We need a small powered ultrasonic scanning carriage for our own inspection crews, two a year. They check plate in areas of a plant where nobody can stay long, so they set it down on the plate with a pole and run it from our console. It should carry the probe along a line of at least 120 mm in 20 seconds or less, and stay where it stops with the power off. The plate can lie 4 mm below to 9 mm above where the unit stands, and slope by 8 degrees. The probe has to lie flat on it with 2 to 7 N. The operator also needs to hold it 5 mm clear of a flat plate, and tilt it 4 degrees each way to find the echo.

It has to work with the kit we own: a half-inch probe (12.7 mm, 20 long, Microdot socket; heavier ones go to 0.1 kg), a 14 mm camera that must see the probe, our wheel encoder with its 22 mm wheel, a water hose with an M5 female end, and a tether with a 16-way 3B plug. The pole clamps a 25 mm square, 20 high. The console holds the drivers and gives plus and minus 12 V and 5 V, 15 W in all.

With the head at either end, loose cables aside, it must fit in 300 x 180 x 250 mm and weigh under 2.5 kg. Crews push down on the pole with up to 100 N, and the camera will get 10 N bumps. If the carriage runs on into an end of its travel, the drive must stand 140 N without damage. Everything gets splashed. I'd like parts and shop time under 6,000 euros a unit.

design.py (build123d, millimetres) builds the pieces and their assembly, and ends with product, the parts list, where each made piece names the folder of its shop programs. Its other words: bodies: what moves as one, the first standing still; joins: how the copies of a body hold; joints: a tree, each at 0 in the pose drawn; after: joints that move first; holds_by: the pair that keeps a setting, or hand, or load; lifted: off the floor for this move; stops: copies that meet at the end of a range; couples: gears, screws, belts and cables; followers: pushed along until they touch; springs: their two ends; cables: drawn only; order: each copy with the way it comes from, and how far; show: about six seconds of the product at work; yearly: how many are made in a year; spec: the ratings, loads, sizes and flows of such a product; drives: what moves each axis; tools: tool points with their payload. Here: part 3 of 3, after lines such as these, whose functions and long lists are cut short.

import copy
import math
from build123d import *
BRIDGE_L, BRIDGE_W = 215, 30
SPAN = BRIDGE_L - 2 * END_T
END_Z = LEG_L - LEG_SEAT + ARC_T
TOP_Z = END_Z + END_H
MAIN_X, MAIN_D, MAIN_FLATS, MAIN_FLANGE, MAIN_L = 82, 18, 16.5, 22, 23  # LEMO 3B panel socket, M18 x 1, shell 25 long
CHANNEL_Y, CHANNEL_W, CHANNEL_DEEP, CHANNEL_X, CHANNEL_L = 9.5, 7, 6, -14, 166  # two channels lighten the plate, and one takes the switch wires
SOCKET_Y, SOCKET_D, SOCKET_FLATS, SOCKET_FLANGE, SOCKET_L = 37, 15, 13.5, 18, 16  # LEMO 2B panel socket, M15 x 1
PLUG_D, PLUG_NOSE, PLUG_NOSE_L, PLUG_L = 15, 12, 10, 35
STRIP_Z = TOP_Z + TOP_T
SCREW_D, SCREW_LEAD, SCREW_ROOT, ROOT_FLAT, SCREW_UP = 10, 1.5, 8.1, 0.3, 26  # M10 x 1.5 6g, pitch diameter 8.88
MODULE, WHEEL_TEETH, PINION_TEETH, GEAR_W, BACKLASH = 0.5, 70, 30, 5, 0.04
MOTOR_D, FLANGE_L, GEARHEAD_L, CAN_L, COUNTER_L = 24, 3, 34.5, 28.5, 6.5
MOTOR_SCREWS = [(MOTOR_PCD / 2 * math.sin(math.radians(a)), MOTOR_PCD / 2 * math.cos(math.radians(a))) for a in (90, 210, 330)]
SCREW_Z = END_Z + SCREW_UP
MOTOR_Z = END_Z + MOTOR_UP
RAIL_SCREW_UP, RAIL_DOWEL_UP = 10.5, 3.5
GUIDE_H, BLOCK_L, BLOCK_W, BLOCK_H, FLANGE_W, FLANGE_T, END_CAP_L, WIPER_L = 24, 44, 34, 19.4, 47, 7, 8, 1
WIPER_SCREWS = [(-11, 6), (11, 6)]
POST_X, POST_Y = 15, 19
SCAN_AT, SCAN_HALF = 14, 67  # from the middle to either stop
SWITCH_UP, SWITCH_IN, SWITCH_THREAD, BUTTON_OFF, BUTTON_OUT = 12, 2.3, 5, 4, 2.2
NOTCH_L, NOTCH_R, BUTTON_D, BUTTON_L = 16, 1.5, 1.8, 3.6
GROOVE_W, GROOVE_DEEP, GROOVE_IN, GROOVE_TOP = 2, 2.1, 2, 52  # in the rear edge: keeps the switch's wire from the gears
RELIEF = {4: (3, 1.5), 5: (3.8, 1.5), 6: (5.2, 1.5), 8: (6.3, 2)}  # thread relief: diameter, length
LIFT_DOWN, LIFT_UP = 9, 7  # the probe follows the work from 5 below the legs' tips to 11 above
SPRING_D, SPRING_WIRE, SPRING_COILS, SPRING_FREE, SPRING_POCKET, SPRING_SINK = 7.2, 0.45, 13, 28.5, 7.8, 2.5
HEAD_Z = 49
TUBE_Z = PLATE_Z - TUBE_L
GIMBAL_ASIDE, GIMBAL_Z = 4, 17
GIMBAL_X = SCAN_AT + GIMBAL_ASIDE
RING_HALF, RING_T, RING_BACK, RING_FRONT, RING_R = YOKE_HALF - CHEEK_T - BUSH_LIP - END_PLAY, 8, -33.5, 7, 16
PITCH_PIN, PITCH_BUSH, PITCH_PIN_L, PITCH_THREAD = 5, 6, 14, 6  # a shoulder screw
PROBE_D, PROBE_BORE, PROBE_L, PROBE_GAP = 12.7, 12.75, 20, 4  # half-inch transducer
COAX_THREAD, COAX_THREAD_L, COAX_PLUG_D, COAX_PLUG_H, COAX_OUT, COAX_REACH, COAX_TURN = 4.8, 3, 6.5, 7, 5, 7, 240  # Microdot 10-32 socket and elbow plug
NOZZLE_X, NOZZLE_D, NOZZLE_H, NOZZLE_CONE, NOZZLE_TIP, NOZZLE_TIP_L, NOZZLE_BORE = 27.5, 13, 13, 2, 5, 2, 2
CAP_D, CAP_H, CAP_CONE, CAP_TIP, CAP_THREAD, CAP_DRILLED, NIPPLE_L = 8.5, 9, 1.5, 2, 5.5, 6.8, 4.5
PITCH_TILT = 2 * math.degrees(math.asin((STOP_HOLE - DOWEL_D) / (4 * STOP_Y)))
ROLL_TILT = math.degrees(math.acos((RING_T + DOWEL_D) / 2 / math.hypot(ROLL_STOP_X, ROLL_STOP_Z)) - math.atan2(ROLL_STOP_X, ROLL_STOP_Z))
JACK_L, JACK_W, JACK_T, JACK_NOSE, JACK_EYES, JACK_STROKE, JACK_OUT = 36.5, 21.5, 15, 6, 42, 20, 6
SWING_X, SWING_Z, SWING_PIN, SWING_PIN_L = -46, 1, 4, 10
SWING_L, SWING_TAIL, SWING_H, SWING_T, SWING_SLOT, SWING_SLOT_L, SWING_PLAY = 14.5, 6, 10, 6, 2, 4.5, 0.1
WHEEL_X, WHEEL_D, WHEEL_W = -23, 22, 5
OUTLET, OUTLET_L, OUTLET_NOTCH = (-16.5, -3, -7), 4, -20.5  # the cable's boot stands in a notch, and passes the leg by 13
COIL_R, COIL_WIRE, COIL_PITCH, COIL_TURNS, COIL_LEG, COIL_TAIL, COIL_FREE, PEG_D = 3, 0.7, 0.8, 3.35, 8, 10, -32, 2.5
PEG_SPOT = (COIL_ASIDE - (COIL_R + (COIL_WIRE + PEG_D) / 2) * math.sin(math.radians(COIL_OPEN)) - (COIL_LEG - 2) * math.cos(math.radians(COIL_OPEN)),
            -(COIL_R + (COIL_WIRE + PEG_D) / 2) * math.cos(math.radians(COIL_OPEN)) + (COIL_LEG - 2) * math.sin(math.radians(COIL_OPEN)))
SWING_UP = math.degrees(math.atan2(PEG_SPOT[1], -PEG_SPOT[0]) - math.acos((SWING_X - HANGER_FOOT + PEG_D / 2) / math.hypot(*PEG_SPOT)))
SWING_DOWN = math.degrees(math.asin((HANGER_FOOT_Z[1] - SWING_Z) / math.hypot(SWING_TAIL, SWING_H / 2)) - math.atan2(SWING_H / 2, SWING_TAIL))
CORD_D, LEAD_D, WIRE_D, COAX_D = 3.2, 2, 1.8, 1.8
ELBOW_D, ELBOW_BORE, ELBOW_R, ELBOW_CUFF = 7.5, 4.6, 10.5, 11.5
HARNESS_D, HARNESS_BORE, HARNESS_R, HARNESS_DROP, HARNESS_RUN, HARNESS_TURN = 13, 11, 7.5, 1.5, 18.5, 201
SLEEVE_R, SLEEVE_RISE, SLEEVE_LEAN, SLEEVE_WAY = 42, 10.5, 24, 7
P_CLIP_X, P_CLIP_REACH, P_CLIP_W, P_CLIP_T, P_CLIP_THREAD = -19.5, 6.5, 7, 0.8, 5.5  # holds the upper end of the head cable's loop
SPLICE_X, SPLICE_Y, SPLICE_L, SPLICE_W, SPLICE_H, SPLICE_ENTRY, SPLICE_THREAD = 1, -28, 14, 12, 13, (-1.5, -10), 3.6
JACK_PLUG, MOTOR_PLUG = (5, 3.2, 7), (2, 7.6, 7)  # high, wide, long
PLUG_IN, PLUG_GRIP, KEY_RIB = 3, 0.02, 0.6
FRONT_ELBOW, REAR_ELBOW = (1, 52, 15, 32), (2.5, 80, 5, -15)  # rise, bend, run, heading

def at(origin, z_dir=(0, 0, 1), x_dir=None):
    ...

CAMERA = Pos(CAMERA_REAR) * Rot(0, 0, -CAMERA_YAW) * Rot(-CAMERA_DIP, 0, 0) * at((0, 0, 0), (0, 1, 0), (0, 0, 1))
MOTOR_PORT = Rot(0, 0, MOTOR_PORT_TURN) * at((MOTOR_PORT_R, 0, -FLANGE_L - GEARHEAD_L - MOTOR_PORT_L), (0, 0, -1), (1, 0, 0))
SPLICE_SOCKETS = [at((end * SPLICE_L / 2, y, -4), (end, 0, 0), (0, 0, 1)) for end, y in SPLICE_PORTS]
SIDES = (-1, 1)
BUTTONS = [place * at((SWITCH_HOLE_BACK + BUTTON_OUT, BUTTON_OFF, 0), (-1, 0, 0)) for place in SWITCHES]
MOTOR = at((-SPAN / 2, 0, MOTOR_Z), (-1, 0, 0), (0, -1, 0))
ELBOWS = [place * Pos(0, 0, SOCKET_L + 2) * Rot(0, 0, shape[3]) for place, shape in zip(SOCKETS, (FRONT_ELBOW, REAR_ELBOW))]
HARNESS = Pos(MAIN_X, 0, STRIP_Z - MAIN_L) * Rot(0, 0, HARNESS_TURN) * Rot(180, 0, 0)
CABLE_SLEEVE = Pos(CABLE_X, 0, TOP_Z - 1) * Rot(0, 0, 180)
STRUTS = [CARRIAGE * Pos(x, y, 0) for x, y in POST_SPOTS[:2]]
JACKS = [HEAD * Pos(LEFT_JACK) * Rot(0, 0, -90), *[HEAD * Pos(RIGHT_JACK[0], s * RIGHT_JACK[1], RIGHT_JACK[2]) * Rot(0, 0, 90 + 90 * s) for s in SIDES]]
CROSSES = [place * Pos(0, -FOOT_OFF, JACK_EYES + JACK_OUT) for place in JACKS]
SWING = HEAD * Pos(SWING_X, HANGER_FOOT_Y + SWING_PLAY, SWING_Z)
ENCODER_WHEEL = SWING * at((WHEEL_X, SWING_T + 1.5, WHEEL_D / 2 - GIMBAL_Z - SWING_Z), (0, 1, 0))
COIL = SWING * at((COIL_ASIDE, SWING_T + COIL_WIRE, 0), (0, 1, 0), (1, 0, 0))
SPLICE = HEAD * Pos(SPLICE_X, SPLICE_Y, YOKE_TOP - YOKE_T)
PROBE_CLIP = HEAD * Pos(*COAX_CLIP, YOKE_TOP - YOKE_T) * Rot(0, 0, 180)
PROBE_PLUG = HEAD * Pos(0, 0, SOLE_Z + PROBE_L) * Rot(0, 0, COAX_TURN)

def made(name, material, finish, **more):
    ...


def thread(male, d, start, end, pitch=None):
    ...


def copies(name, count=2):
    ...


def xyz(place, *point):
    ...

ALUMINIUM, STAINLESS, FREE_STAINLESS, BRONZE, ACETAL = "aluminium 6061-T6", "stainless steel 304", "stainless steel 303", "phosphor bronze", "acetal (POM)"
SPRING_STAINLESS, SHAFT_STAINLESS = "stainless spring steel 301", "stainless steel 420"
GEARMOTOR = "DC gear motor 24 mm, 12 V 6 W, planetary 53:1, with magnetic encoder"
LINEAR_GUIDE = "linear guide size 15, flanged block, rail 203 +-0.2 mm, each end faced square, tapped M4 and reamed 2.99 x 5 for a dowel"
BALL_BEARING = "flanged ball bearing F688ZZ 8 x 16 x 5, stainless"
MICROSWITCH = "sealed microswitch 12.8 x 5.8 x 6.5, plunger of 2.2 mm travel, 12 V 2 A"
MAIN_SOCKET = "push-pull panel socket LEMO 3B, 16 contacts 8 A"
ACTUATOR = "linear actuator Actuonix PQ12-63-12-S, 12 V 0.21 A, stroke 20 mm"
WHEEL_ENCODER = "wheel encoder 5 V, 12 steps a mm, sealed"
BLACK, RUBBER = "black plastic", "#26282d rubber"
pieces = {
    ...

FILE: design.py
    **made("Couplant nozzle", ACETAL, "white plastic", threads=[thread(True, 8, (0, 0, -RELIEF[8][1]), (0, 0, 0.5 - RING_T)), thread(True, 5, (0, 0, NOZZLE_H + RELIEF[5][1]), (0, 0, NOZZLE_H + NIPPLE_L))]),
    **made("Nozzle cap", ACETAL, "white plastic", threads=[thread(False, 5, (0, 0, 0), (0, 0, CAP_THREAD))]),
    **made("Encoder hanger", ALUMINIUM, "aluminium"), **made("Encoder arm", ALUMINIUM, "aluminium"),
    **made("Encoder spring", SPRING_STAINLESS, "stainless steel", flexible=True),
    **{name: {"bought": size, "finish": "stainless steel"} for name, size in {
        "Leg screw": "ISO4762 M3x10", "Bracket screw": "ISO10642 M3x10", "Corner screw": "ISO4762 M4x16", "Top dowel": "ISO2338 3x8", "Rail screw": "ISO10642 M4x14", "Rail dowel": "ISO2338 3x8",
        "Gear set screw": "ISO4026 M3x3", "Motor screw": "ISO10642 M2x8", "Wiper screw": "ISO10642 M2x12", "Switch screw": "ISO4762 M2x10", "Grip screw": "ISO4762 M4x14", "Grip dowel": "ISO2338 3x10", "Carriage screw": "ISO4762 M4x18",
        "Camera screw": "ISO4762 M4x8", "Rod screw": "ISO4762 M3x6", "Pivot screw": "ISO4762 M5x18", "Probe screw": "ISO4017 M3x8", "Stop pin": "ISO2338 3x8", "Clip screw": "ISO4762 M3x6", "Beam screw": "ISO4762 M3x12", "Lug screw": "ISO4026 M3x12",
        "Foot nut": "ISO4032 M4", "Cover screw": "ISO4762 M3x20", "Hanger screw": "ISO4762 M3x8", "Spring peg": "ISO2338 2.5x14", "Encoder screw": "ISO4762 M2x6",
        "Scan stop": "ISO2338 3x20", "Roll stop": "ISO2338 3x8", "Shoe screw": "ISO4762 M3x12", "Splice screw": "ISO4762 M2x16", "Probe clip screw": "ISO4762 M3x8"}.items()},
    "Post shim": {"bought": "shim ring DIN 988, 4 x 8 x 0.3", "finish": "stainless steel", "material": STAINLESS},
    "Bearing shim": {"bought": "shim ring 8 x 10 x 0.5", "finish": "stainless steel", "material": STAINLESS},
    "Nozzle seal": {"bought": "ORING 10x1.5", "finish": RUBBER, "material": "rubber EPDM"},
    "Cap seal": {"bought": "ORING 6x1.5", "finish": RUBBER, "material": "rubber EPDM"},
    "Arm screw": {"bought": "ISO4762 M3x12", "finish": "blackened steel"},
    "Pitch pin": {"bought": "shoulder screw 5 x 14, M4", "finish": "stainless steel", "material": STAINLESS, "threads": [thread(True, 4, (0, 0, -PITCH_PIN_L), (0, 0, -PITCH_PIN_L - PITCH_THREAD))]},
    "Swing pin": {"bought": "shoulder screw 4 x 10, M3", "finish": "stainless steel", "material": STAINLESS, "threads": [thread(True, 3, (0, 0, -SWING_PIN_L), (0, 0, -SWING_PIN_L - 7))]},
    "Roll bush": {"bought": "flanged plain bush iglidur GFM-0708-03, 7 x 8 x 3", "finish": "dark grey plastic", "material": "PA6-GF30"},
    "Pitch bush": {"bought": "flanged plain bush iglidur GFM-0506-05, 5 x 6 x 5", "finish": "dark grey plastic", "material": "PA6-GF30"},
    "Bearing outer ring": {"bought": BALL_BEARING, "finish": "stainless steel", "grams": 3},
    "Bearing inner ring": {"bought": BALL_BEARING, "finish": "stainless steel", "grams": 1.4},
    "Rail": {"bought": LINEAR_GUIDE, "finish": "steel", "grams": 270, "threads": [thread(False, 4, (s * SPAN / 2, 0, RAIL_SCREW_UP), (s * (SPAN / 2 - 10), 0, RAIL_SCREW_UP)) for s in SIDES]},
    "Guide block": {"bought": LINEAR_GUIDE, "finish": "steel", "grams": 170, "threads": [thread(False, 2, (s * BLOCK_L / 2, y, z), (s * (BLOCK_L / 2 - 5), y, z)) for s in SIDES for y, z in WIPER_SCREWS]},
    "Block end cap": {"bought": LINEAR_GUIDE, "finish": "#1f78c8 plastic", "grams": 6},
    "Block wiper": {"bought": LINEAR_GUIDE, "finish": BLACK, "grams": 1},
    "Gearhead flange": {"bought": GEARMOTOR, "finish": "brass", "grams": 12, "threads": [thread(False, 2, (-x, y, 0), (-x, y, -FLANGE_L)) for x, y in MOTOR_SCREWS]},
    "Gearhead": {"bought": GEARMOTOR, "finish": "black paint", "grams": 55},
    "Gearhead shaft": {"bought": GEARMOTOR, "finish": "steel", "grams": 3},
    "Motor": {"bought": GEARMOTOR, "finish": "zinc steel", "grams": 54},
    "Motor sleeve": {"bought": GEARMOTOR, "finish": BLACK, "grams": 0.5},
    "Motor encoder": {"bought": GEARMOTOR, "finish": BLACK, "grams": 6},
    "Limit switch": {"bought": MICROSWITCH, "finish": BLACK, "grams": 0.5},
    "Switch button": {"bought": MICROSWITCH, "finish": "red plastic", "grams": 0.02},
    "Main socket": {"bought": MAIN_SOCKET, "finish": "aluminium", "grams": 24, "threads": [thread(True, MAIN_D, (0, 0, 0), (0, 0, -MAIN_L), 1)]},
    "Main insert": {"bought": MAIN_SOCKET, "finish": "#cdbd9a plastic", "grams": 5},
    "Main socket nut": {"bought": "panel nut M18 x 1", "finish": "nickel", "grams": 4, "threads": [thread(False, MAIN_D, (0, 0, 0), (0, 0, 3), 1)]},
    "Head socket": {"bought": "push-pull panel socket LEMO 2B, 8 contacts 10 A", "finish": "aluminium", "grams": 13, "threads": [thread(True, SOCKET_D, (0, 0, 0), (0, 0, 6.5), 1)]},
    "Socket washer": {"bought": "lock washer 15 x 19.5 x 1", "finish": "nickel", "grams": 0.8},
    "Socket nut": {"bought": "panel nut M15 x 1", "finish": "nickel", "grams": 1.6, "threads": [thread(False, SOCKET_D, (0, 0, 0), (0, 0, 2.5), 1)]},
    "Head plug": {"bought": "push-pull plug LEMO 2B, 8 contacts 10 A", "finish": "aluminium", "grams": 26},
    **{name: {"bought": what, "finish": RUBBER, "material": "rubber", "grams": grams} for name, what, grams in (
        ("Harness boot", "heat-shrink elbow boot 20 to 13, adhesive lined", 3), ("Cable sleeve", "heat-shrink sleeve 8, adhesive lined", 0.5), ("Front boot", "heat-shrink boot 12 to 7, 50 degrees, adhesive lined", 1),
        ("Rear boot", "heat-shrink boot 12 to 7, 80 degrees, adhesive lined", 1))},
    "Lead splice": {"bought": "potted terminal splitter, one cable to three keyed 2-pole sockets 2 A, with brass fixing sleeves", "finish": BLACK, "material": "PA6", "grams": 3},
    **{name: {"bought": what, "finish": BLACK, "material": "PA6", "grams": grams} for name, what, grams in (
        ("Jack plug", "keyed crimp plug, 2 poles 2 A", 0.2), ("Motor plug", "keyed crimp plug, 6 poles 1.5 A", 0.2), ("Switch plug", "keyed push-on plug for a microswitch, 3 poles 2 A", 0.4),
        ("Probe clip", "P-clip for 1.8 mm cable, M3", 0.2))},
    "Probe plug": {"bought": "coaxial elbow plug, Microdot 10-32, 50 ohm", "finish": "nickel", "grams": 1.5, "threads": [thread(False, COAX_THREAD, (0, 0, 0), (0, 0, COAX_THREAD_L + 0.5), 0.8)]},
    "Cable clip": {"bought": "P-clip for 3.2 mm cable, M3", "finish": BLACK, "material": "PA6", "grams": 0.2},
    "Jack actuator": {"bought": ACTUATOR, "finish": BLACK, "grams": 13.5},
    "Jack shaft": {"bought": ACTUATOR, "finish": BLACK, "grams": 1.5},
    "Probe": {"bought": "ultrasonic contact probe 10 MHz, 12.7 mm, with wear plate", "finish": "stainless steel", "grams": 12,
              "threads": [thread(True, COAX_THREAD, (0, 0, PROBE_L), (0, 0, PROBE_L + COAX_THREAD_L), 0.8)]},
    "Camera": {"bought": "miniature camera 14 mm with ring of lights, 12 V 1 W", "finish": "#5c6673 plastic", "grams": 8},
    "Encoder body": {"bought": WHEEL_ENCODER, "finish": "#4b4e53 paint", "grams": 14},
    "Encoder wheel": {"bought": WHEEL_ENCODER, "finish": "#26282d paint", "grams": 6},
}


def of_jack(k):
    return [f"{name}-{k}" for name in ("Jack actuator", "Lug screw", "Foot guide")]


def jack_steps(k, place):
    """An actuator, screwed by its lug, and its foot."""
    out = [round(v) for v in (place * Pos(0, -1, 0)).position - place.position]
    return [put(f"Jack actuator-{k}", f"Jack shaft-{k}", way=(0, 0, 1), travel=10), put(f"Foot guide-{k}", way=(0, 0, 1), travel=8), put(f"Lug screw-{k}", way=out, travel=24),
            put(f"Foot block-{k}", way=out, travel=16), put(f"Foot-{k}", way=(0, 0, -1), travel=70), put(f"Foot nut-{k}", way=(0, 0, 1), travel=14)]


def put(*names, way=None, travel=None):
    return {"put": list(names), **({"from": list(way), "travel": travel} if way else {})}


def end_steps(k, plate):
    return [put(plate), put(f"Top dowel-{k}", way=(0, 0, 1), travel=8),
            put(f"Limit switch-{k}", f"Switch button-{k}", way=(0, 1, 0), travel=10), put(f"Switch screw-{2 * k - 1}", f"Switch screw-{2 * k}", way=(0, 1, 0), travel=10)]


def strut_steps(k):
    return [put(f"Guide tube-{k}"), put(f"Upper bush-{k}", way=(0, 0, 1), travel=7), put(f"Guide rod-{k}", way=(0, 0, -1), travel=45), put(f"Guide bush-{k}", way=(0, 0, -1), travel=25),
            put(f"Lift spring-{k}", way=(0, 0, -1), travel=21)]


def leg_steps(k):
    legs = (2 * k - 1, 2 * k)
    return [put(f"Leg bracket-{k}"), put(*[f"Leg-{n}" for n in legs], way=(0, 0, -1), travel=5), put(*[f"Leg screw-{n}" for n in legs], way=(0, 0, 1), travel=12)]


def inside(place, rise, bend, run, radius, aside=0.0, outward=0.0):
    """A cable's way through a boot, from its first end."""
    r, way = radius + outward, []
    for angle, on in ((0, -rise), (0, 0), (bend / 2, 0), (bend, 0), (bend, run)):
        sin, cos = math.sin(math.radians(angle)), math.cos(math.radians(angle))
        point = place * Pos(radius - r * cos + on * sin, aside, rise + r * sin + on * cos)
        way.append(["frame", list(point.position), list((point * Pos(sin, 0, cos)).position - point.position)])
    return way


def back(way):
    return [[body, point, [-v for v in heading]] for body, point, heading in way[::-1]]


def on(body, *rows):
    """Rows of a point and a heading."""
    return [[body, list(row[:3]), list(row[3:])] for row in rows]


def leaving(body, place):
    """The point where a cable leaves along this place's Z."""
    return [[body, xyz(place, 0, 0, 0), list((place * Pos(0, 0, 1)).position - place.position)]]


def harness(aside, outward):
    """A cable's way along the harness boot's level run."""
    return inside(*HARNESS_WAY, aside, outward)[3:]


def cable(d, *ways):
    return {"d": d, "finish": RUBBER, "through": [step for way in ways for step in way]}


HARNESS_WAY = (HARNESS, HARNESS_DROP, 90, HARNESS_RUN, HARNESS_R)
SLEEVE_PATH = (CABLE_SLEEVE, SLEEVE_RISE, SLEEVE_LEAN, 1, SLEEVE_R)
GROOVE_X = BRIDGE_L / 2 - GROOVE_IN
JACK_LEADS = [leaving("head", SPLICE * place * Pos(0, 0, JACK_PLUG[2] - PLUG_IN)) for place in SPLICE_SOCKETS]
PLUG_END = STRIP_Z - 2 - PLUG_L
PIVOT = [GIMBAL_X, 0, GIMBAL_Z]
CAMERA_UP, CAMERA_BACK = [(CAMERA * Pos(way)).position - CAMERA.position for way in ((1, 0, 0), (0, 0, -1))]
ROLL_PER_MM = 360 / (math.pi * WHEEL_D)


def stance(lift, roll=0.0, pitch=0.0, raised=0.0):
    """The head at this height and tilt, with its feet and the encoder's wheel on the surface."""
    feet = [(place.position.X - GIMBAL_X, place.position.Y) for place in CROSSES]
    drop = GIMBAL_Z + SWING_Z - WHEEL_D / 2
    swing = math.degrees(math.asin((drop + lift) / math.hypot(WHEEL_X, drop)) - math.atan2(drop, -WHEEL_X))
    jacks = {name: round(raised - lift + x * math.sin(math.radians(roll)) - y * math.sin(math.radians(pitch)) + 0.05, 2) for name, (x, y) in zip(JACK_NAMES, feet)}
    return {"lift": lift, "roll": roll, "pitch": pitch, "encoder swing": round(swing, 1), **jacks}


JACK_NAMES = ("left jack", "front jack", "rear jack")
JACK_HOLDERS = ((1, "Jack arm-1"), (2, "Jack beam-1"), (3, "Jack beam-1"))
CLEAR_OF_FLOOR = {"lift": LIFT_UP, **{name: 5 for name in JACK_NAMES}}

product = {
    "name": "Ultrasonic scanning carriage",
    "yearly": 2,
    "pieces": pieces,

    "bodies": {
        "frame": ["Top plate-1"],
        "screw": ["Lead screw-1", "Screw pinion-1", "Gear set screw-1", *copies("Bearing inner ring"), "Bearing shim-1"],
        "motor output": ["Gearhead shaft-1", "Motor wheel-1", "Gear set screw-2"],
        "left button": ["Switch button-1"], "right button": ["Switch button-2"],
        "carriage": ["Guide block-1", *copies("Block end cap"), *copies("Block wiper"), *copies("Wiper screw", 4), "Nut block-1", *copies("Scan stop"), *copies("Post shim", 4), *copies("Front post"), *copies("Post"),
                     "Carriage plate-1", *copies("Carriage screw"), *copies("Guide tube"), *copies("Guide bush"), *copies("Upper bush"),
                     "Camera clip-1", *copies("Camera screw"), "Camera stalk-1", "Camera sleeve-1", "Camera boss-1", "Camera-1"],
        "head": ["Head yoke-1", *copies("Guide rod"), *copies("Lift spring"), *copies("Rod screw"), *copies("Roll bush"), "Encoder hanger-1", *copies("Hanger screw"), "Swing pin-1", "Encoder spring-1",
                 *copies("Roll stop"), "Lead splice-1", *copies("Splice screw"), *copies("Jack plug", 3), "Probe clip-1", "Probe clip screw-1"],
        "ring": ["Gimbal ring-1", *copies("Pivot sleeve"), *copies("Pivot screw"), *copies("Pitch bush"), "Jack arm-1", *copies("Arm screw"), *of_jack(1)],
        "cradle": ["Probe cradle-1", "Pitch pin-1", "Probe-1", "Probe screw-1", "Stop pin-1", "Couplant nozzle-1", "Nozzle cap-1", "Jack beam-1", *copies("Beam screw"), *of_jack(2), *of_jack(3),
                   "Probe plug-1", "Probe shoe-1", *copies("Shoe screw"), "Nozzle seal-1", "Cap seal-1"],
        **{name: [f"{piece}-{k + 1}" for piece in ("Jack shaft", "Foot block", "Foot", "Foot nut")] for k, name in enumerate(("left foot", "front foot", "rear foot"))},
        "encoder": ["Encoder arm-1", "Spring peg-1", "Encoder body-1", "Encoder screw-1"],
        "encoder wheel": ["Encoder wheel-1"],
    },
    "joins": [
        ["Top dowel-1", "Drive plate-1", "press"], ["Top dowel-2", "Idle plate-1", "press"],
        *[[copy_, other, "press"] for name, other in (("Rail dowel", "Rail-1"), ("Grip dowel", "Top plate-1"), ("Bearing inner ring", "Lead screw-1"), ("Roll bush", "Head yoke-1"), ("Pitch bush", "Gimbal ring-1"),
                                                     ("Roll stop", "Head yoke-1")) for copy_ in copies(name)],
        ["Stop pin-1", "Probe cradle-1", "press"], ["Main insert-1", "Main socket-1", "press"],
        *[[f"Foot block-{k}", f"Jack shaft-{k}", "press"] for k in (1, 2, 3)],  # knurled
        # The small plugs hold by the grip of their housings and contacts
        ["Motor plug-1", "Motor-1", "press"], *[[f"Switch plug-{k}", f"Limit switch-{k}", "press"] for k in (1, 2)], *[[plug, "Lead splice-1", "press"] for plug in copies("Jack plug", 3)],
        # Thread locker alone keeps the lug screws, which clamp nothing; it also goes on the posts, upper bushes, rod, beam, arm, shoe and pivot screws, shoulder screws and gear set screws
        *[[f"Lug screw-{k}", holder, "glue"] for k, holder in JACK_HOLDERS],
        # Retaining compound
        *[[f"{bush}-{k}", f"Guide tube-{k}", "glue"] for bush in ("Guide bush", "Upper bush") for k in (1, 2)],
        *[[f"Foot guide-{k}", holder, "glue"] for k, holder in JACK_HOLDERS],
        ["Spring peg-1", "Encoder arm-1", "glue"], *[[pin, "Nut block-1", "glue"] for pin in copies("Scan stop")],
        *[[f"Head plug-{k}", f"Head socket-{k}", "snap"] for k in (1, 2)],
        ["Camera stalk-1", "Camera clip-1", "weld"], ["Camera stalk-1", "Camera sleeve-1", "weld"], ["Camera boss-1", "Camera sleeve-1", "weld"],  # TIG
        # The boots are shrunk on after wiring; the sleeve is shrunk on its two cables and only sits snugly in its hole, as their grommet
        ["Harness boot-1", "Main socket-1", "glue"], ["Cable sleeve-1", "Top plate-1", "glue"], ["Front boot-1", "Head socket-1", "glue"], ["Rear boot-1", "Head socket-2", "glue"],
    ],
    "joints": [
        {"name": "scan", "type": "slide", "on": "frame", "moves": "carriage", "at": [SCAN_AT, 0, END_Z], "axis": [1, 0, 0], "range": [-SCAN_HALF - SCAN_AT, SCAN_HALF - SCAN_AT]},
        {"name": "screw", "type": "hinge", "on": "frame", "moves": "screw", "at": [0, 0, SCREW_Z], "axis": [1, 0, 0]},
        {"name": "motor", "type": "hinge", "on": "frame", "moves": "motor output", "at": [-SPAN / 2, 0, MOTOR_Z], "axis": [1, 0, 0]},
        *[{"name": f"{side} limit", "type": "slide", "on": "frame", "moves": f"{side} button", "at": list(place.position), "axis": [s, 0, 0], "range": [0, BUTTON_OUT]} for side, s, place in zip(("left", "right"), SIDES, BUTTONS)],
        {"name": "lift", "type": "slide", "on": "carriage", "moves": "head", "at": [SCAN_AT, -POST_Y, TUBE_Z], "axis": [0, 0, 1], "range": [-LIFT_DOWN, LIFT_UP],
         "after": {"encoder swing": SWING_UP, **{name: LIFT_DOWN for name in JACK_NAMES}}},
        # Roll and pitch have no drive. The feet tilt the probe against the work, by +8 to -9 degrees of roll and 10 of pitch either way; once they are up, the shoe follows a sloping surface as far as the stops
        {"name": "roll", "type": "hinge", "on": "head", "moves": "ring", "at": PIVOT, "axis": [0, 1, 0], "range": [-ROLL_TILT, ROLL_TILT], "holds_by": "load", "after": CLEAR_OF_FLOOR},
        {"name": "pitch", "type": "hinge", "on": "ring", "moves": "cradle", "at": PIVOT, "axis": [1, 0, 0], "range": [-PITCH_TILT, PITCH_TILT], "holds_by": "load", "after": CLEAR_OF_FLOOR},
        *[{"name": name, "type": "slide", "on": base, "moves": name.replace("jack", "foot"), "at": list(place.position), "axis": [0, 0, 1], "range": [-JACK_OUT, JACK_STROKE - JACK_OUT]}
          for name, base, place in zip(JACK_NAMES, ("ring", "cradle", "cradle"), CROSSES)],
        {"name": "encoder swing", "type": "hinge", "on": "head", "moves": "encoder", "at": list(SWING.position), "axis": [0, -1, 0], "range": [SWING_UP, SWING_DOWN], "holds_by": "load", "after": {"lift": LIFT_UP}, "lifted": True},
        {"name": "encoder wheel", "type": "hinge", "on": "encoder", "moves": "encoder wheel", "at": list(ENCODER_WHEEL.position), "axis": [0, 1, 0]},
    ],
    "stops": [*[{"joint": "scan", "at": s * SCAN_HALF - SCAN_AT, "between": [pin, plate]} for s, pin, plate in zip(SIDES, copies("Scan stop"), ("Drive plate-1", "Idle plate-1"))],
              {"joint": "lift", "at": -LIFT_DOWN, "between": ["Guide rod-1", "Guide bush-1"]}, {"joint": "lift", "at": LIFT_UP, "between": ["Guide rod-1", "Upper bush-1"]},
              *[{"joint": "roll", "at": -s * ROLL_TILT, "between": ["Gimbal ring-1", pin]} for s, pin in zip(SIDES, copies("Roll stop"))],
              *[{"joint": "pitch", "at": s * PITCH_TILT, "between": ["Stop pin-1", "Gimbal ring-1"]} for s in SIDES],
              {"joint": "encoder swing", "at": SWING_DOWN, "between": ["Encoder arm-1", "Encoder hanger-1"]}, {"joint": "encoder swing", "at": SWING_UP, "between": ["Spring peg-1", "Encoder hanger-1"]}],
    "couples": [{"follows": "screw", "drive": "scan", "ratio": -360 / SCREW_LEAD, "between": ["Lead screw-1", "Nut block-1"]},
                {"follows": "motor", "drive": "screw", "ratio": -PINION_TEETH / WHEEL_TEETH, "between": ["Motor wheel-1", "Screw pinion-1"]}],
    "followers": [{"joint": f"{side} limit", "between": [f"Switch button-{k}", f"Block wiper-{k}"], "toward": -1} for k, side in ((1, "left"), (2, "right"))],
    "springs": [*[{"copy": f"Lift spring-{k + 1}", "from": ["head", xyz(place, 0, 0, HEAD_Z - SPRING_SINK)], "to": ["carriage", xyz(place, 0, 0, TUBE_Z)]} for k, place in enumerate(STRUTS)],
                {"copy": "Encoder spring-1", "from": ["head", xyz(COIL, COIL_R, -COIL_TAIL, 0)], "to": ["encoder", xyz(SWING, PEG_SPOT[0], SWING_T + COIL_WIRE + COIL_PITCH * COIL_TURNS, PEG_SPOT[1] + (PEG_D + COIL_WIRE) / 2)]}],
    # Scan: 0.22 N m at the gearhead, 30:70, lead 1.5 at 18% gives 70 N; 137 rpm gives 8 mm/s. Jacks: the PQ12-63's own figures.
    "drives": [{"joint": "scan", "by": ["Gearhead-1", "Gearhead shaft-1"], "rated": 70, "peak": 140, "speed": 8},
               *[{"joint": name, "by": [f"Jack actuator-{k + 1}", f"Jack shaft-{k + 1}"], "rated": 30, "peak": 45, "speed": 15} for k, name in enumerate(JACK_NAMES)]],
    # The head's 3.5 N and 1.3 N of spring, less 1.2 N on the encoder's wheel, put 3.6 N on the landed shoe: 2.7 at the lower stop, 4.5 when 5 higher. The legs keep 14 N.
    # For work the nozzle's dust cap comes off, and the couplant hose of the site's pump is screwed on in its place
    "tools": [{"on": "Probe-1", "at": [GIMBAL_X, 0, PROBE_GAP], "payload_kg": 0.1}],
    # Supplies, drivers, a fuse for each rail and the latching stop button, which cuts both drive rails, are in the remote console; all power comes through the 16-way main socket.
    # 12 V drives, 2 A: gearmotor, 1.2 A at a stall, which the console limits to what 40 N takes, H-bridge on pins 1-2, motor cable and plug. The limit switches, normally closed, lie in series with it, a two-core wire and plug each:
    # either one cuts the motor by itself, and a 3 A diode across it, inside the harness boot, lets it run back. The console homes on the current's drop.
    # +-12 V drives, 1 A: three jacks, 0.21 A each, a half bridge each on pins 3-5 against their own 0 V on 6; head cable, splitter, and a two-core lead and plug each. Their own end switches cut them.
    # They have no position signal: the operator jogs them while watching the camera and the echo, and for the scan they run to their end switches.
    # 12 V camera, 0.1 A: pin 7, 0 V on 8, video on 9, its screen on 10, camera cable. 5 V, 0.05 A: motor encoder on pin 11, channels on 12-13, logic 0 V on 14, motor cable. Screens on 15; 16 is spare.
    # Probe: its own 50 ohm coaxial lead, from its plug through a clip on the yoke and out at the rear to the ultrasonic instrument
    # Wheel encoder: 5 V from that instrument, on its own cable. Both lie loose on the work; at the far left the encoder draws its cable in round the inner side of the leg.
    "cables": [
        cable(CORD_D, harness(1.8, -1), on("frame", (46.5, -8.5, 160, -0.1, 0.3, 1)), inside(*SLEEVE_PATH, 1.7), on("frame", (35, -10, 213.5, -0.6, -0.55, 0.5)), back(inside(ELBOWS[0], *FRONT_ELBOW[:3], ELBOW_R))),
        cable(CORD_D, harness(-1.8, -1), on("frame", (46, -4.5, 160, -0.1, 0.3, 1)), inside(*SLEEVE_PATH, -1.7), on("frame", (31, 20, 211, -0.6, 0.75, 0.2)), back(inside(ELBOWS[1], *REAR_ELBOW[:3], ELBOW_R))),
        cable(CORD_D, harness(0, 2.3), on("frame", (42, -13, 152, -1, -0.1, 0.7), (20, -11, 164.5, -1, 0, 0.1), (-12, -12.5, 164, -1, -0.1, -0.1), (-32, -14.5, 162, -1, 0, 0)),
              back(leaving("frame", MOTOR * MOTOR_PORT * Pos(0.6, 0, MOTOR_PLUG[2] - PLUG_IN)))),
        cable(CORD_D, on("frame", (0, SOCKET_Y, PLUG_END, 0, 0, -1), (-10, SOCKET_Y, 134, -1, 0, 0), (-20, SOCKET_Y, 144, 0, 0, 1), (-17, 24, 163, 0.2, -1, 0.5),
                          *[(P_CLIP_X + P_CLIP_REACH, s * P_CLIP_W / 2, TOP_Z - P_CLIP_T - CORD_D / 2, 0, -1, 0) for s in (1, -1)], (-11.5, -22, 162, 0.05, -1, -0.8), (-12, -35, 145, -0.2, -0.2, -1),
                          (-38, -58, 96, 0, -0.6, -0.8)),
              on("head", (-3, -80, 57, 0.9, 0.1, -0.5), (32, -55, 38, 0.45, 0.8, -0.3), (37.5, -39.5, 33.5, 0, 1, -0.1)), back(leaving("head", SPLICE * at((SPLICE_L / 2 + 1.5, *SPLICE_ENTRY), (1, 0, 0))))),
        cable(2.8, on("frame", (0, -SOCKET_Y, PLUG_END, 0, 0, -1)), on("carriage", (31, -70, 50, 0.1, -0.4, -0.9), (15, -90, 11, -0.85, -0.5, 0), (-8, -94.5, 20.5, -0.7, 0.7, 0.2))),
        cable(LEAD_D, on("ring", (-16, -11, 26, 1, 0, 0), (-8.5, -16.5, 25.5, 0.3, -1, 0)), on("head", (-9, -28, 30.5, 0.3, -0.8, 1), (-3.5, -29.5, 37.5, 1, 0.3, 0.7)), back(JACK_LEADS[0])),
        cable(LEAD_D, on("cradle", (64, -22, 17, 1, 0, 0), (71, -30, 17, 0, -1, 0), (56, -44, 18, -1, -0.1, 0.1), (42, -41, 26, -0.3, 0.4, 1)), back(JACK_LEADS[1])),
        cable(LEAD_D, on("cradle", (64, 25, 18, 1, 0, 0), (70.5, 18, 22, -0.2, -0.8, 0.6), (53, -7, 46, -0.7, -0.6, 0.4), (40.5, -17, 45, -0.4, -0.8, -0.5)), back(JACK_LEADS[2])),
        cable(COAX_D, leaving("cradle", PROBE_PLUG * at((COAX_REACH, 0, COAX_OUT), (1, 0, 0))), on("head", (4, -12, 34, -1, 0.1, 0.5)),
              *[leaving("head", PROBE_CLIP * at((P_CLIP_REACH, s * P_CLIP_W / 2, -P_CLIP_T - COAX_D / 2), (0, -1, 0))) for s in (1, -1)],
              on("head", (-2, 42, 36, 0.25, 1, -0.4), (14, 85, 4, 0.2, 1, -0.3), (16, 130, 1, 0, 1, 0))),
        cable(3, leaving("encoder", SWING * at(OUTLET, (0, -1, 0)) * Pos(0, 0, OUTLET_L)), on("frame", (-45.5, -54, 6.5, -0.1, -1, -0.4), (-47.5, -72, 2, -0.1, -1, -0.1), (-50, -98, 1.6, -0.08, -1, 0), (-53, -140, 1.6, -0.07, -1, 0))),
        *[cable(WIRE_D, harness(-3.4 * s, 2), on("frame", *rows, (GROOVE_X * s, 16, END_Z + GROOVE_TOP + 2, 0.2 * s, -0.2, -1), *[(GROOVE_X * s, (BRIDGE_W - GROOVE_DEEP) / 2, END_Z + up, 0, 0, -1) for up in (GROOVE_TOP - 6, SWITCH_UP + NOTCH_L / 2 + 2)],
                                               (106.4 * s, 13.2, END_Z + SWITCH_UP + 6, 0.4 * s, -0.3, -1)))
          for s, rows in ((-1, [(49, -8, 152, -0.7, 0.5, 0.5), (46, 3, 165, -0.2, 0.6, 0.8), (34, CHANNEL_Y, 174, -1, 0, 0), (-80, CHANNEL_Y, 174, -1, 0, 0), (-96, 15.5, 168, -1, 0.4, -0.4)]),
                          (1, [(51, -5, 151, -0.6, 0.6, 0.5), (50, 4, 164, 0.3, 0.6, 0.8), (62, 12, 170, 1, 0.2, 0), (94, 16.5, 168, 1, 0, -0.2)]))],
    ],
    "order": [
        {"group": "screw", "steps": [
            put("Nut block-1"), put("Scan stop-1", way=(-1, 0, 0), travel=7), put("Scan stop-2", way=(1, 0, 0), travel=7), put(*copies("Post shim", 4), way=(0, 0, -1), travel=3),
            put(*copies("Front post"), *copies("Post"), way=(0, 0, -1), travel=9), put("Lead screw-1", way=(-1, 0, 0), travel=118), put("Bearing shim-1", way=(1, 0, 0), travel=8),
            put("Bearing outer ring-1", "Bearing inner ring-1", way=(-1, 0, 0), travel=20), put("Bearing outer ring-2", "Bearing inner ring-2", way=(1, 0, 0), travel=8)]},
        {"group": "drive end", "steps": [*end_steps(1, "Drive plate-1"), put("Gearhead flange-1", "Gearhead-1", "Gearhead shaft-1", "Motor-1", "Motor sleeve-1", "Motor encoder-1", way=(1, 0, 0), travel=20),
                                         put(*copies("Motor screw", 3), way=(-1, 0, 0), travel=10)]},
        {"group": "idle end", "steps": end_steps(2, "Idle plate-1")},
        *[{"group": f"legs {k}", "steps": leg_steps(k)} for k in (1, 2)],
        {"group": "top", "steps": [
            put("Top plate-1"), put(*copies("Grip dowel"), way=(0, 0, 1), travel=8), put("Socket strip-1", way=(0, 0, 1), travel=10), put("Grip block-1", way=(0, 0, 1), travel=8), put(*copies("Grip screw"), way=(0, 0, -1), travel=20),
            put(*copies("Head socket"), way=(0, 0, -1), travel=20), put(*copies("Socket washer"), way=(0, 0, 1), travel=18), put(*copies("Socket nut"), way=(0, 0, 1), travel=18),
            put("Front boot-1", "Rear boot-1", way=(0, 0, 1), travel=5), put("Main socket-1", "Main insert-1", way=(0, 0, 1), travel=18), put("Main socket nut-1", way=(0, 0, -1), travel=10),
            put("Harness boot-1", way=(0, 0, -1), travel=12), put("Cable sleeve-1", way=(0, 0, 1), travel=12), put("Cable clip-1", way=(0, 0, -1), travel=4), put("Clip screw-1", way=(0, 0, -1), travel=8)]},
        *[{"group": f"strut {k}", "steps": strut_steps(k)} for k in (1, 2)],
        {"group": "lift guide", "steps": [put("Carriage plate-1"), put("@strut 1", "@strut 2", way=(0, 0, -1), travel=16)]},
        {"group": "yoke", "steps": [put("Head yoke-1"), put("Lead splice-1", "Probe clip-1", way=(0, 0, -1), travel=35), put(*copies("Splice screw"), "Probe clip screw-1", way=(0, 0, -1), travel=35),
                                    put("Roll bush-1", way=(0, 1, 0), travel=6), put("Roll bush-2", way=(0, -1, 0), travel=6), put(*copies("Roll stop"), way=(0, 1, 0), travel=10)]},
        {"group": "cradle", "steps": [put("Probe cradle-1"), put("Probe shoe-1", way=(0, 0, -1), travel=5), put(*copies("Shoe screw"), way=(0, 0, -1), travel=18), put("Probe-1", way=(0, 0, 1), travel=20),
                                      put("Probe screw-1", way=(0, -1, 0), travel=8), put("Probe plug-1", way=(0, 0, 1), travel=5), put("Stop pin-1", way=(-1, 0, 0), travel=7)]},
        {"group": "gimbal", "steps": [
            put("Gimbal ring-1"), put("Pitch bush-1", way=(-1, 0, 0), travel=8), put("Pitch bush-2", way=(1, 0, 0), travel=6), put("@cradle", way=(1, 0, 0), travel=30), put("Pitch pin-1", way=(-1, 0, 0), travel=22),
            put("Jack arm-1", way=(0, 0, -1), travel=8), put("Jack beam-1", way=(0, 0, -1), travel=8), put(*copies("Arm screw"), *copies("Beam screw"), way=(0, 0, 1), travel=16),
            put("Nozzle seal-1", way=(0, 0, 1), travel=3), put("Couplant nozzle-1", way=(0, 0, 1), travel=16), put("Cap seal-1", way=(0, 0, 1), travel=8), put("Nozzle cap-1", way=(0, 0, 1), travel=7),
            *[step for k, place in enumerate(JACKS) for step in jack_steps(k + 1, place)]]},
        {"group": "encoder", "steps": [
            put("Encoder arm-1"), put("Spring peg-1", way=(0, 1, 0), travel=10), put("Encoder body-1", "Encoder wheel-1", way=(-1, 0, 0), travel=8), put("Encoder screw-1", way=(0, -1, 0), travel=8),
            put("Encoder hanger-1", way=(0, -1, 0), travel=12), put("Encoder spring-1", way=(0, 1, 0), travel=8), put("Swing pin-1", way=(0, 1, 0), travel=20)]},
        {"group": "camera", "steps": [
            put("Camera sleeve-1"), put("Camera boss-1", way=CAMERA_UP, travel=4), put("Camera stalk-1", way=CAMERA_UP, travel=5), put("Camera clip-1", way=(0, 1, 0), travel=5),
            put("Camera-1", way=CAMERA_BACK, travel=28), put("Camera screw-2", way=CAMERA_UP, travel=10)]},
        put("Rail-1", "Guide block-1", *copies("Block end cap"), *copies("Block wiper")),
        put("Rail dowel-1", "Wiper screw-1", "Wiper screw-2", way=(-1, 0, 0), travel=14), put("Rail dowel-2", "Wiper screw-3", "Wiper screw-4", way=(1, 0, 0), travel=14),
        put("@screw", way=(0, 0, 1), travel=20),
        put("@drive end", way=(-1, 0, 0), travel=100), put("@idle end", way=(1, 0, 0), travel=12), put("Rail screw-1", way=(-1, 0, 0), travel=16), put("Rail screw-2", way=(1, 0, 0), travel=16),
        # The carriage screws lock nut and plate only once the lead screw, in its bearings, has lined up the nut, and the rods' tails run free in the block's flange
        put("@lift guide", way=(0, 0, -1), travel=16), put(*copies("Carriage screw"), way=(0, 0, -1), travel=20),
        put("Screw pinion-1", way=(-1, 0, 0), travel=12), put("Gear set screw-1", way=(0, 1, 0), travel=6), put("Motor wheel-1", way=(-1, 0, 0), travel=12), put("Gear set screw-2", way=(0, 0, 1), travel=6),
        put("@legs 1", "@legs 2", way=(0, 0, -1), travel=8), put(*copies("Bracket screw", 4), way=(0, 0, -1), travel=12),
        put("@yoke", way=(0, 0, -1), travel=6), put(*copies("Rod screw"), way=(0, 0, -1), travel=8),
        put("@gimbal", way=(0, 0, -1), travel=60), put("Pivot sleeve-1", way=(0, -1, 0), travel=6), put("Pivot sleeve-2", way=(0, 1, 0), travel=6), put("Pivot screw-1", way=(0, -1, 0), travel=20), put("Pivot screw-2", way=(0, 1, 0), travel=20),
        put("@encoder", way=(0, -1, 0), travel=45), put(*copies("Hanger screw"), way=(0, 0, 1), travel=10),
        put("@camera", way=(0, -1, 0), travel=12), put("Camera screw-1", way=(0, -1, 0), travel=10),
        put("@top", way=(0, 0, 1), travel=32), put(*copies("Corner screw", 4), way=(0, 0, 1), travel=18), put(*copies("Head plug"), way=(0, 0, -1), travel=11),
        put("Gear cover-1", way=(-1, 0, 0), travel=14), put(*copies("Cover screw"), way=(-1, 0, 0), travel=22),
        put("Switch plug-1", way=(-1, 0, 0), travel=12), put("Switch plug-2", way=(1, 0, 0), travel=12), {"put": ["Motor plug-1"], "path": [[5, 0, 0], [0, -12, -4]]},
        {"put": ["Jack plug-1"], "path": [[-12, 0, 0], [0, 0, -8], [0, -30, 0]]}, *[{"put": [f"Jack plug-{k}"], "path": [[10, 0, 0], [0, -30, 0]]} for k in (2, 3)],
    ],
    "show": [
        {"move": {"scan": -50, "encoder wheel": -50 * ROLL_PER_MM, **stance(-1)}, "seconds": 1},
        {"move": stance(-2.3, roll=4.5), "seconds": 0.5}, {"move": stance(-1.3, roll=-6), "seconds": 0.7}, {"move": stance(-2, pitch=6), "seconds": 0.5}, {"move": stance(-2, pitch=-6), "seconds": 0.6},
        {"move": stance(-PROBE_GAP), "seconds": 0.4}, {"move": stance(-PROBE_GAP, raised=9), "seconds": 0.6},
        {"move": {"scan": 50, "encoder wheel": 50 * ROLL_PER_MM}, "seconds": 2, "steady": True},
        {"move": stance(-PROBE_GAP), "seconds": 0.5}, {"move": stance(0), "seconds": 0.3},
    ],
    "spec": {"grams": 1900, "volts": 12, "watts": 15, "loads": [{"joint": "scan", "newtons": 140}]},
}
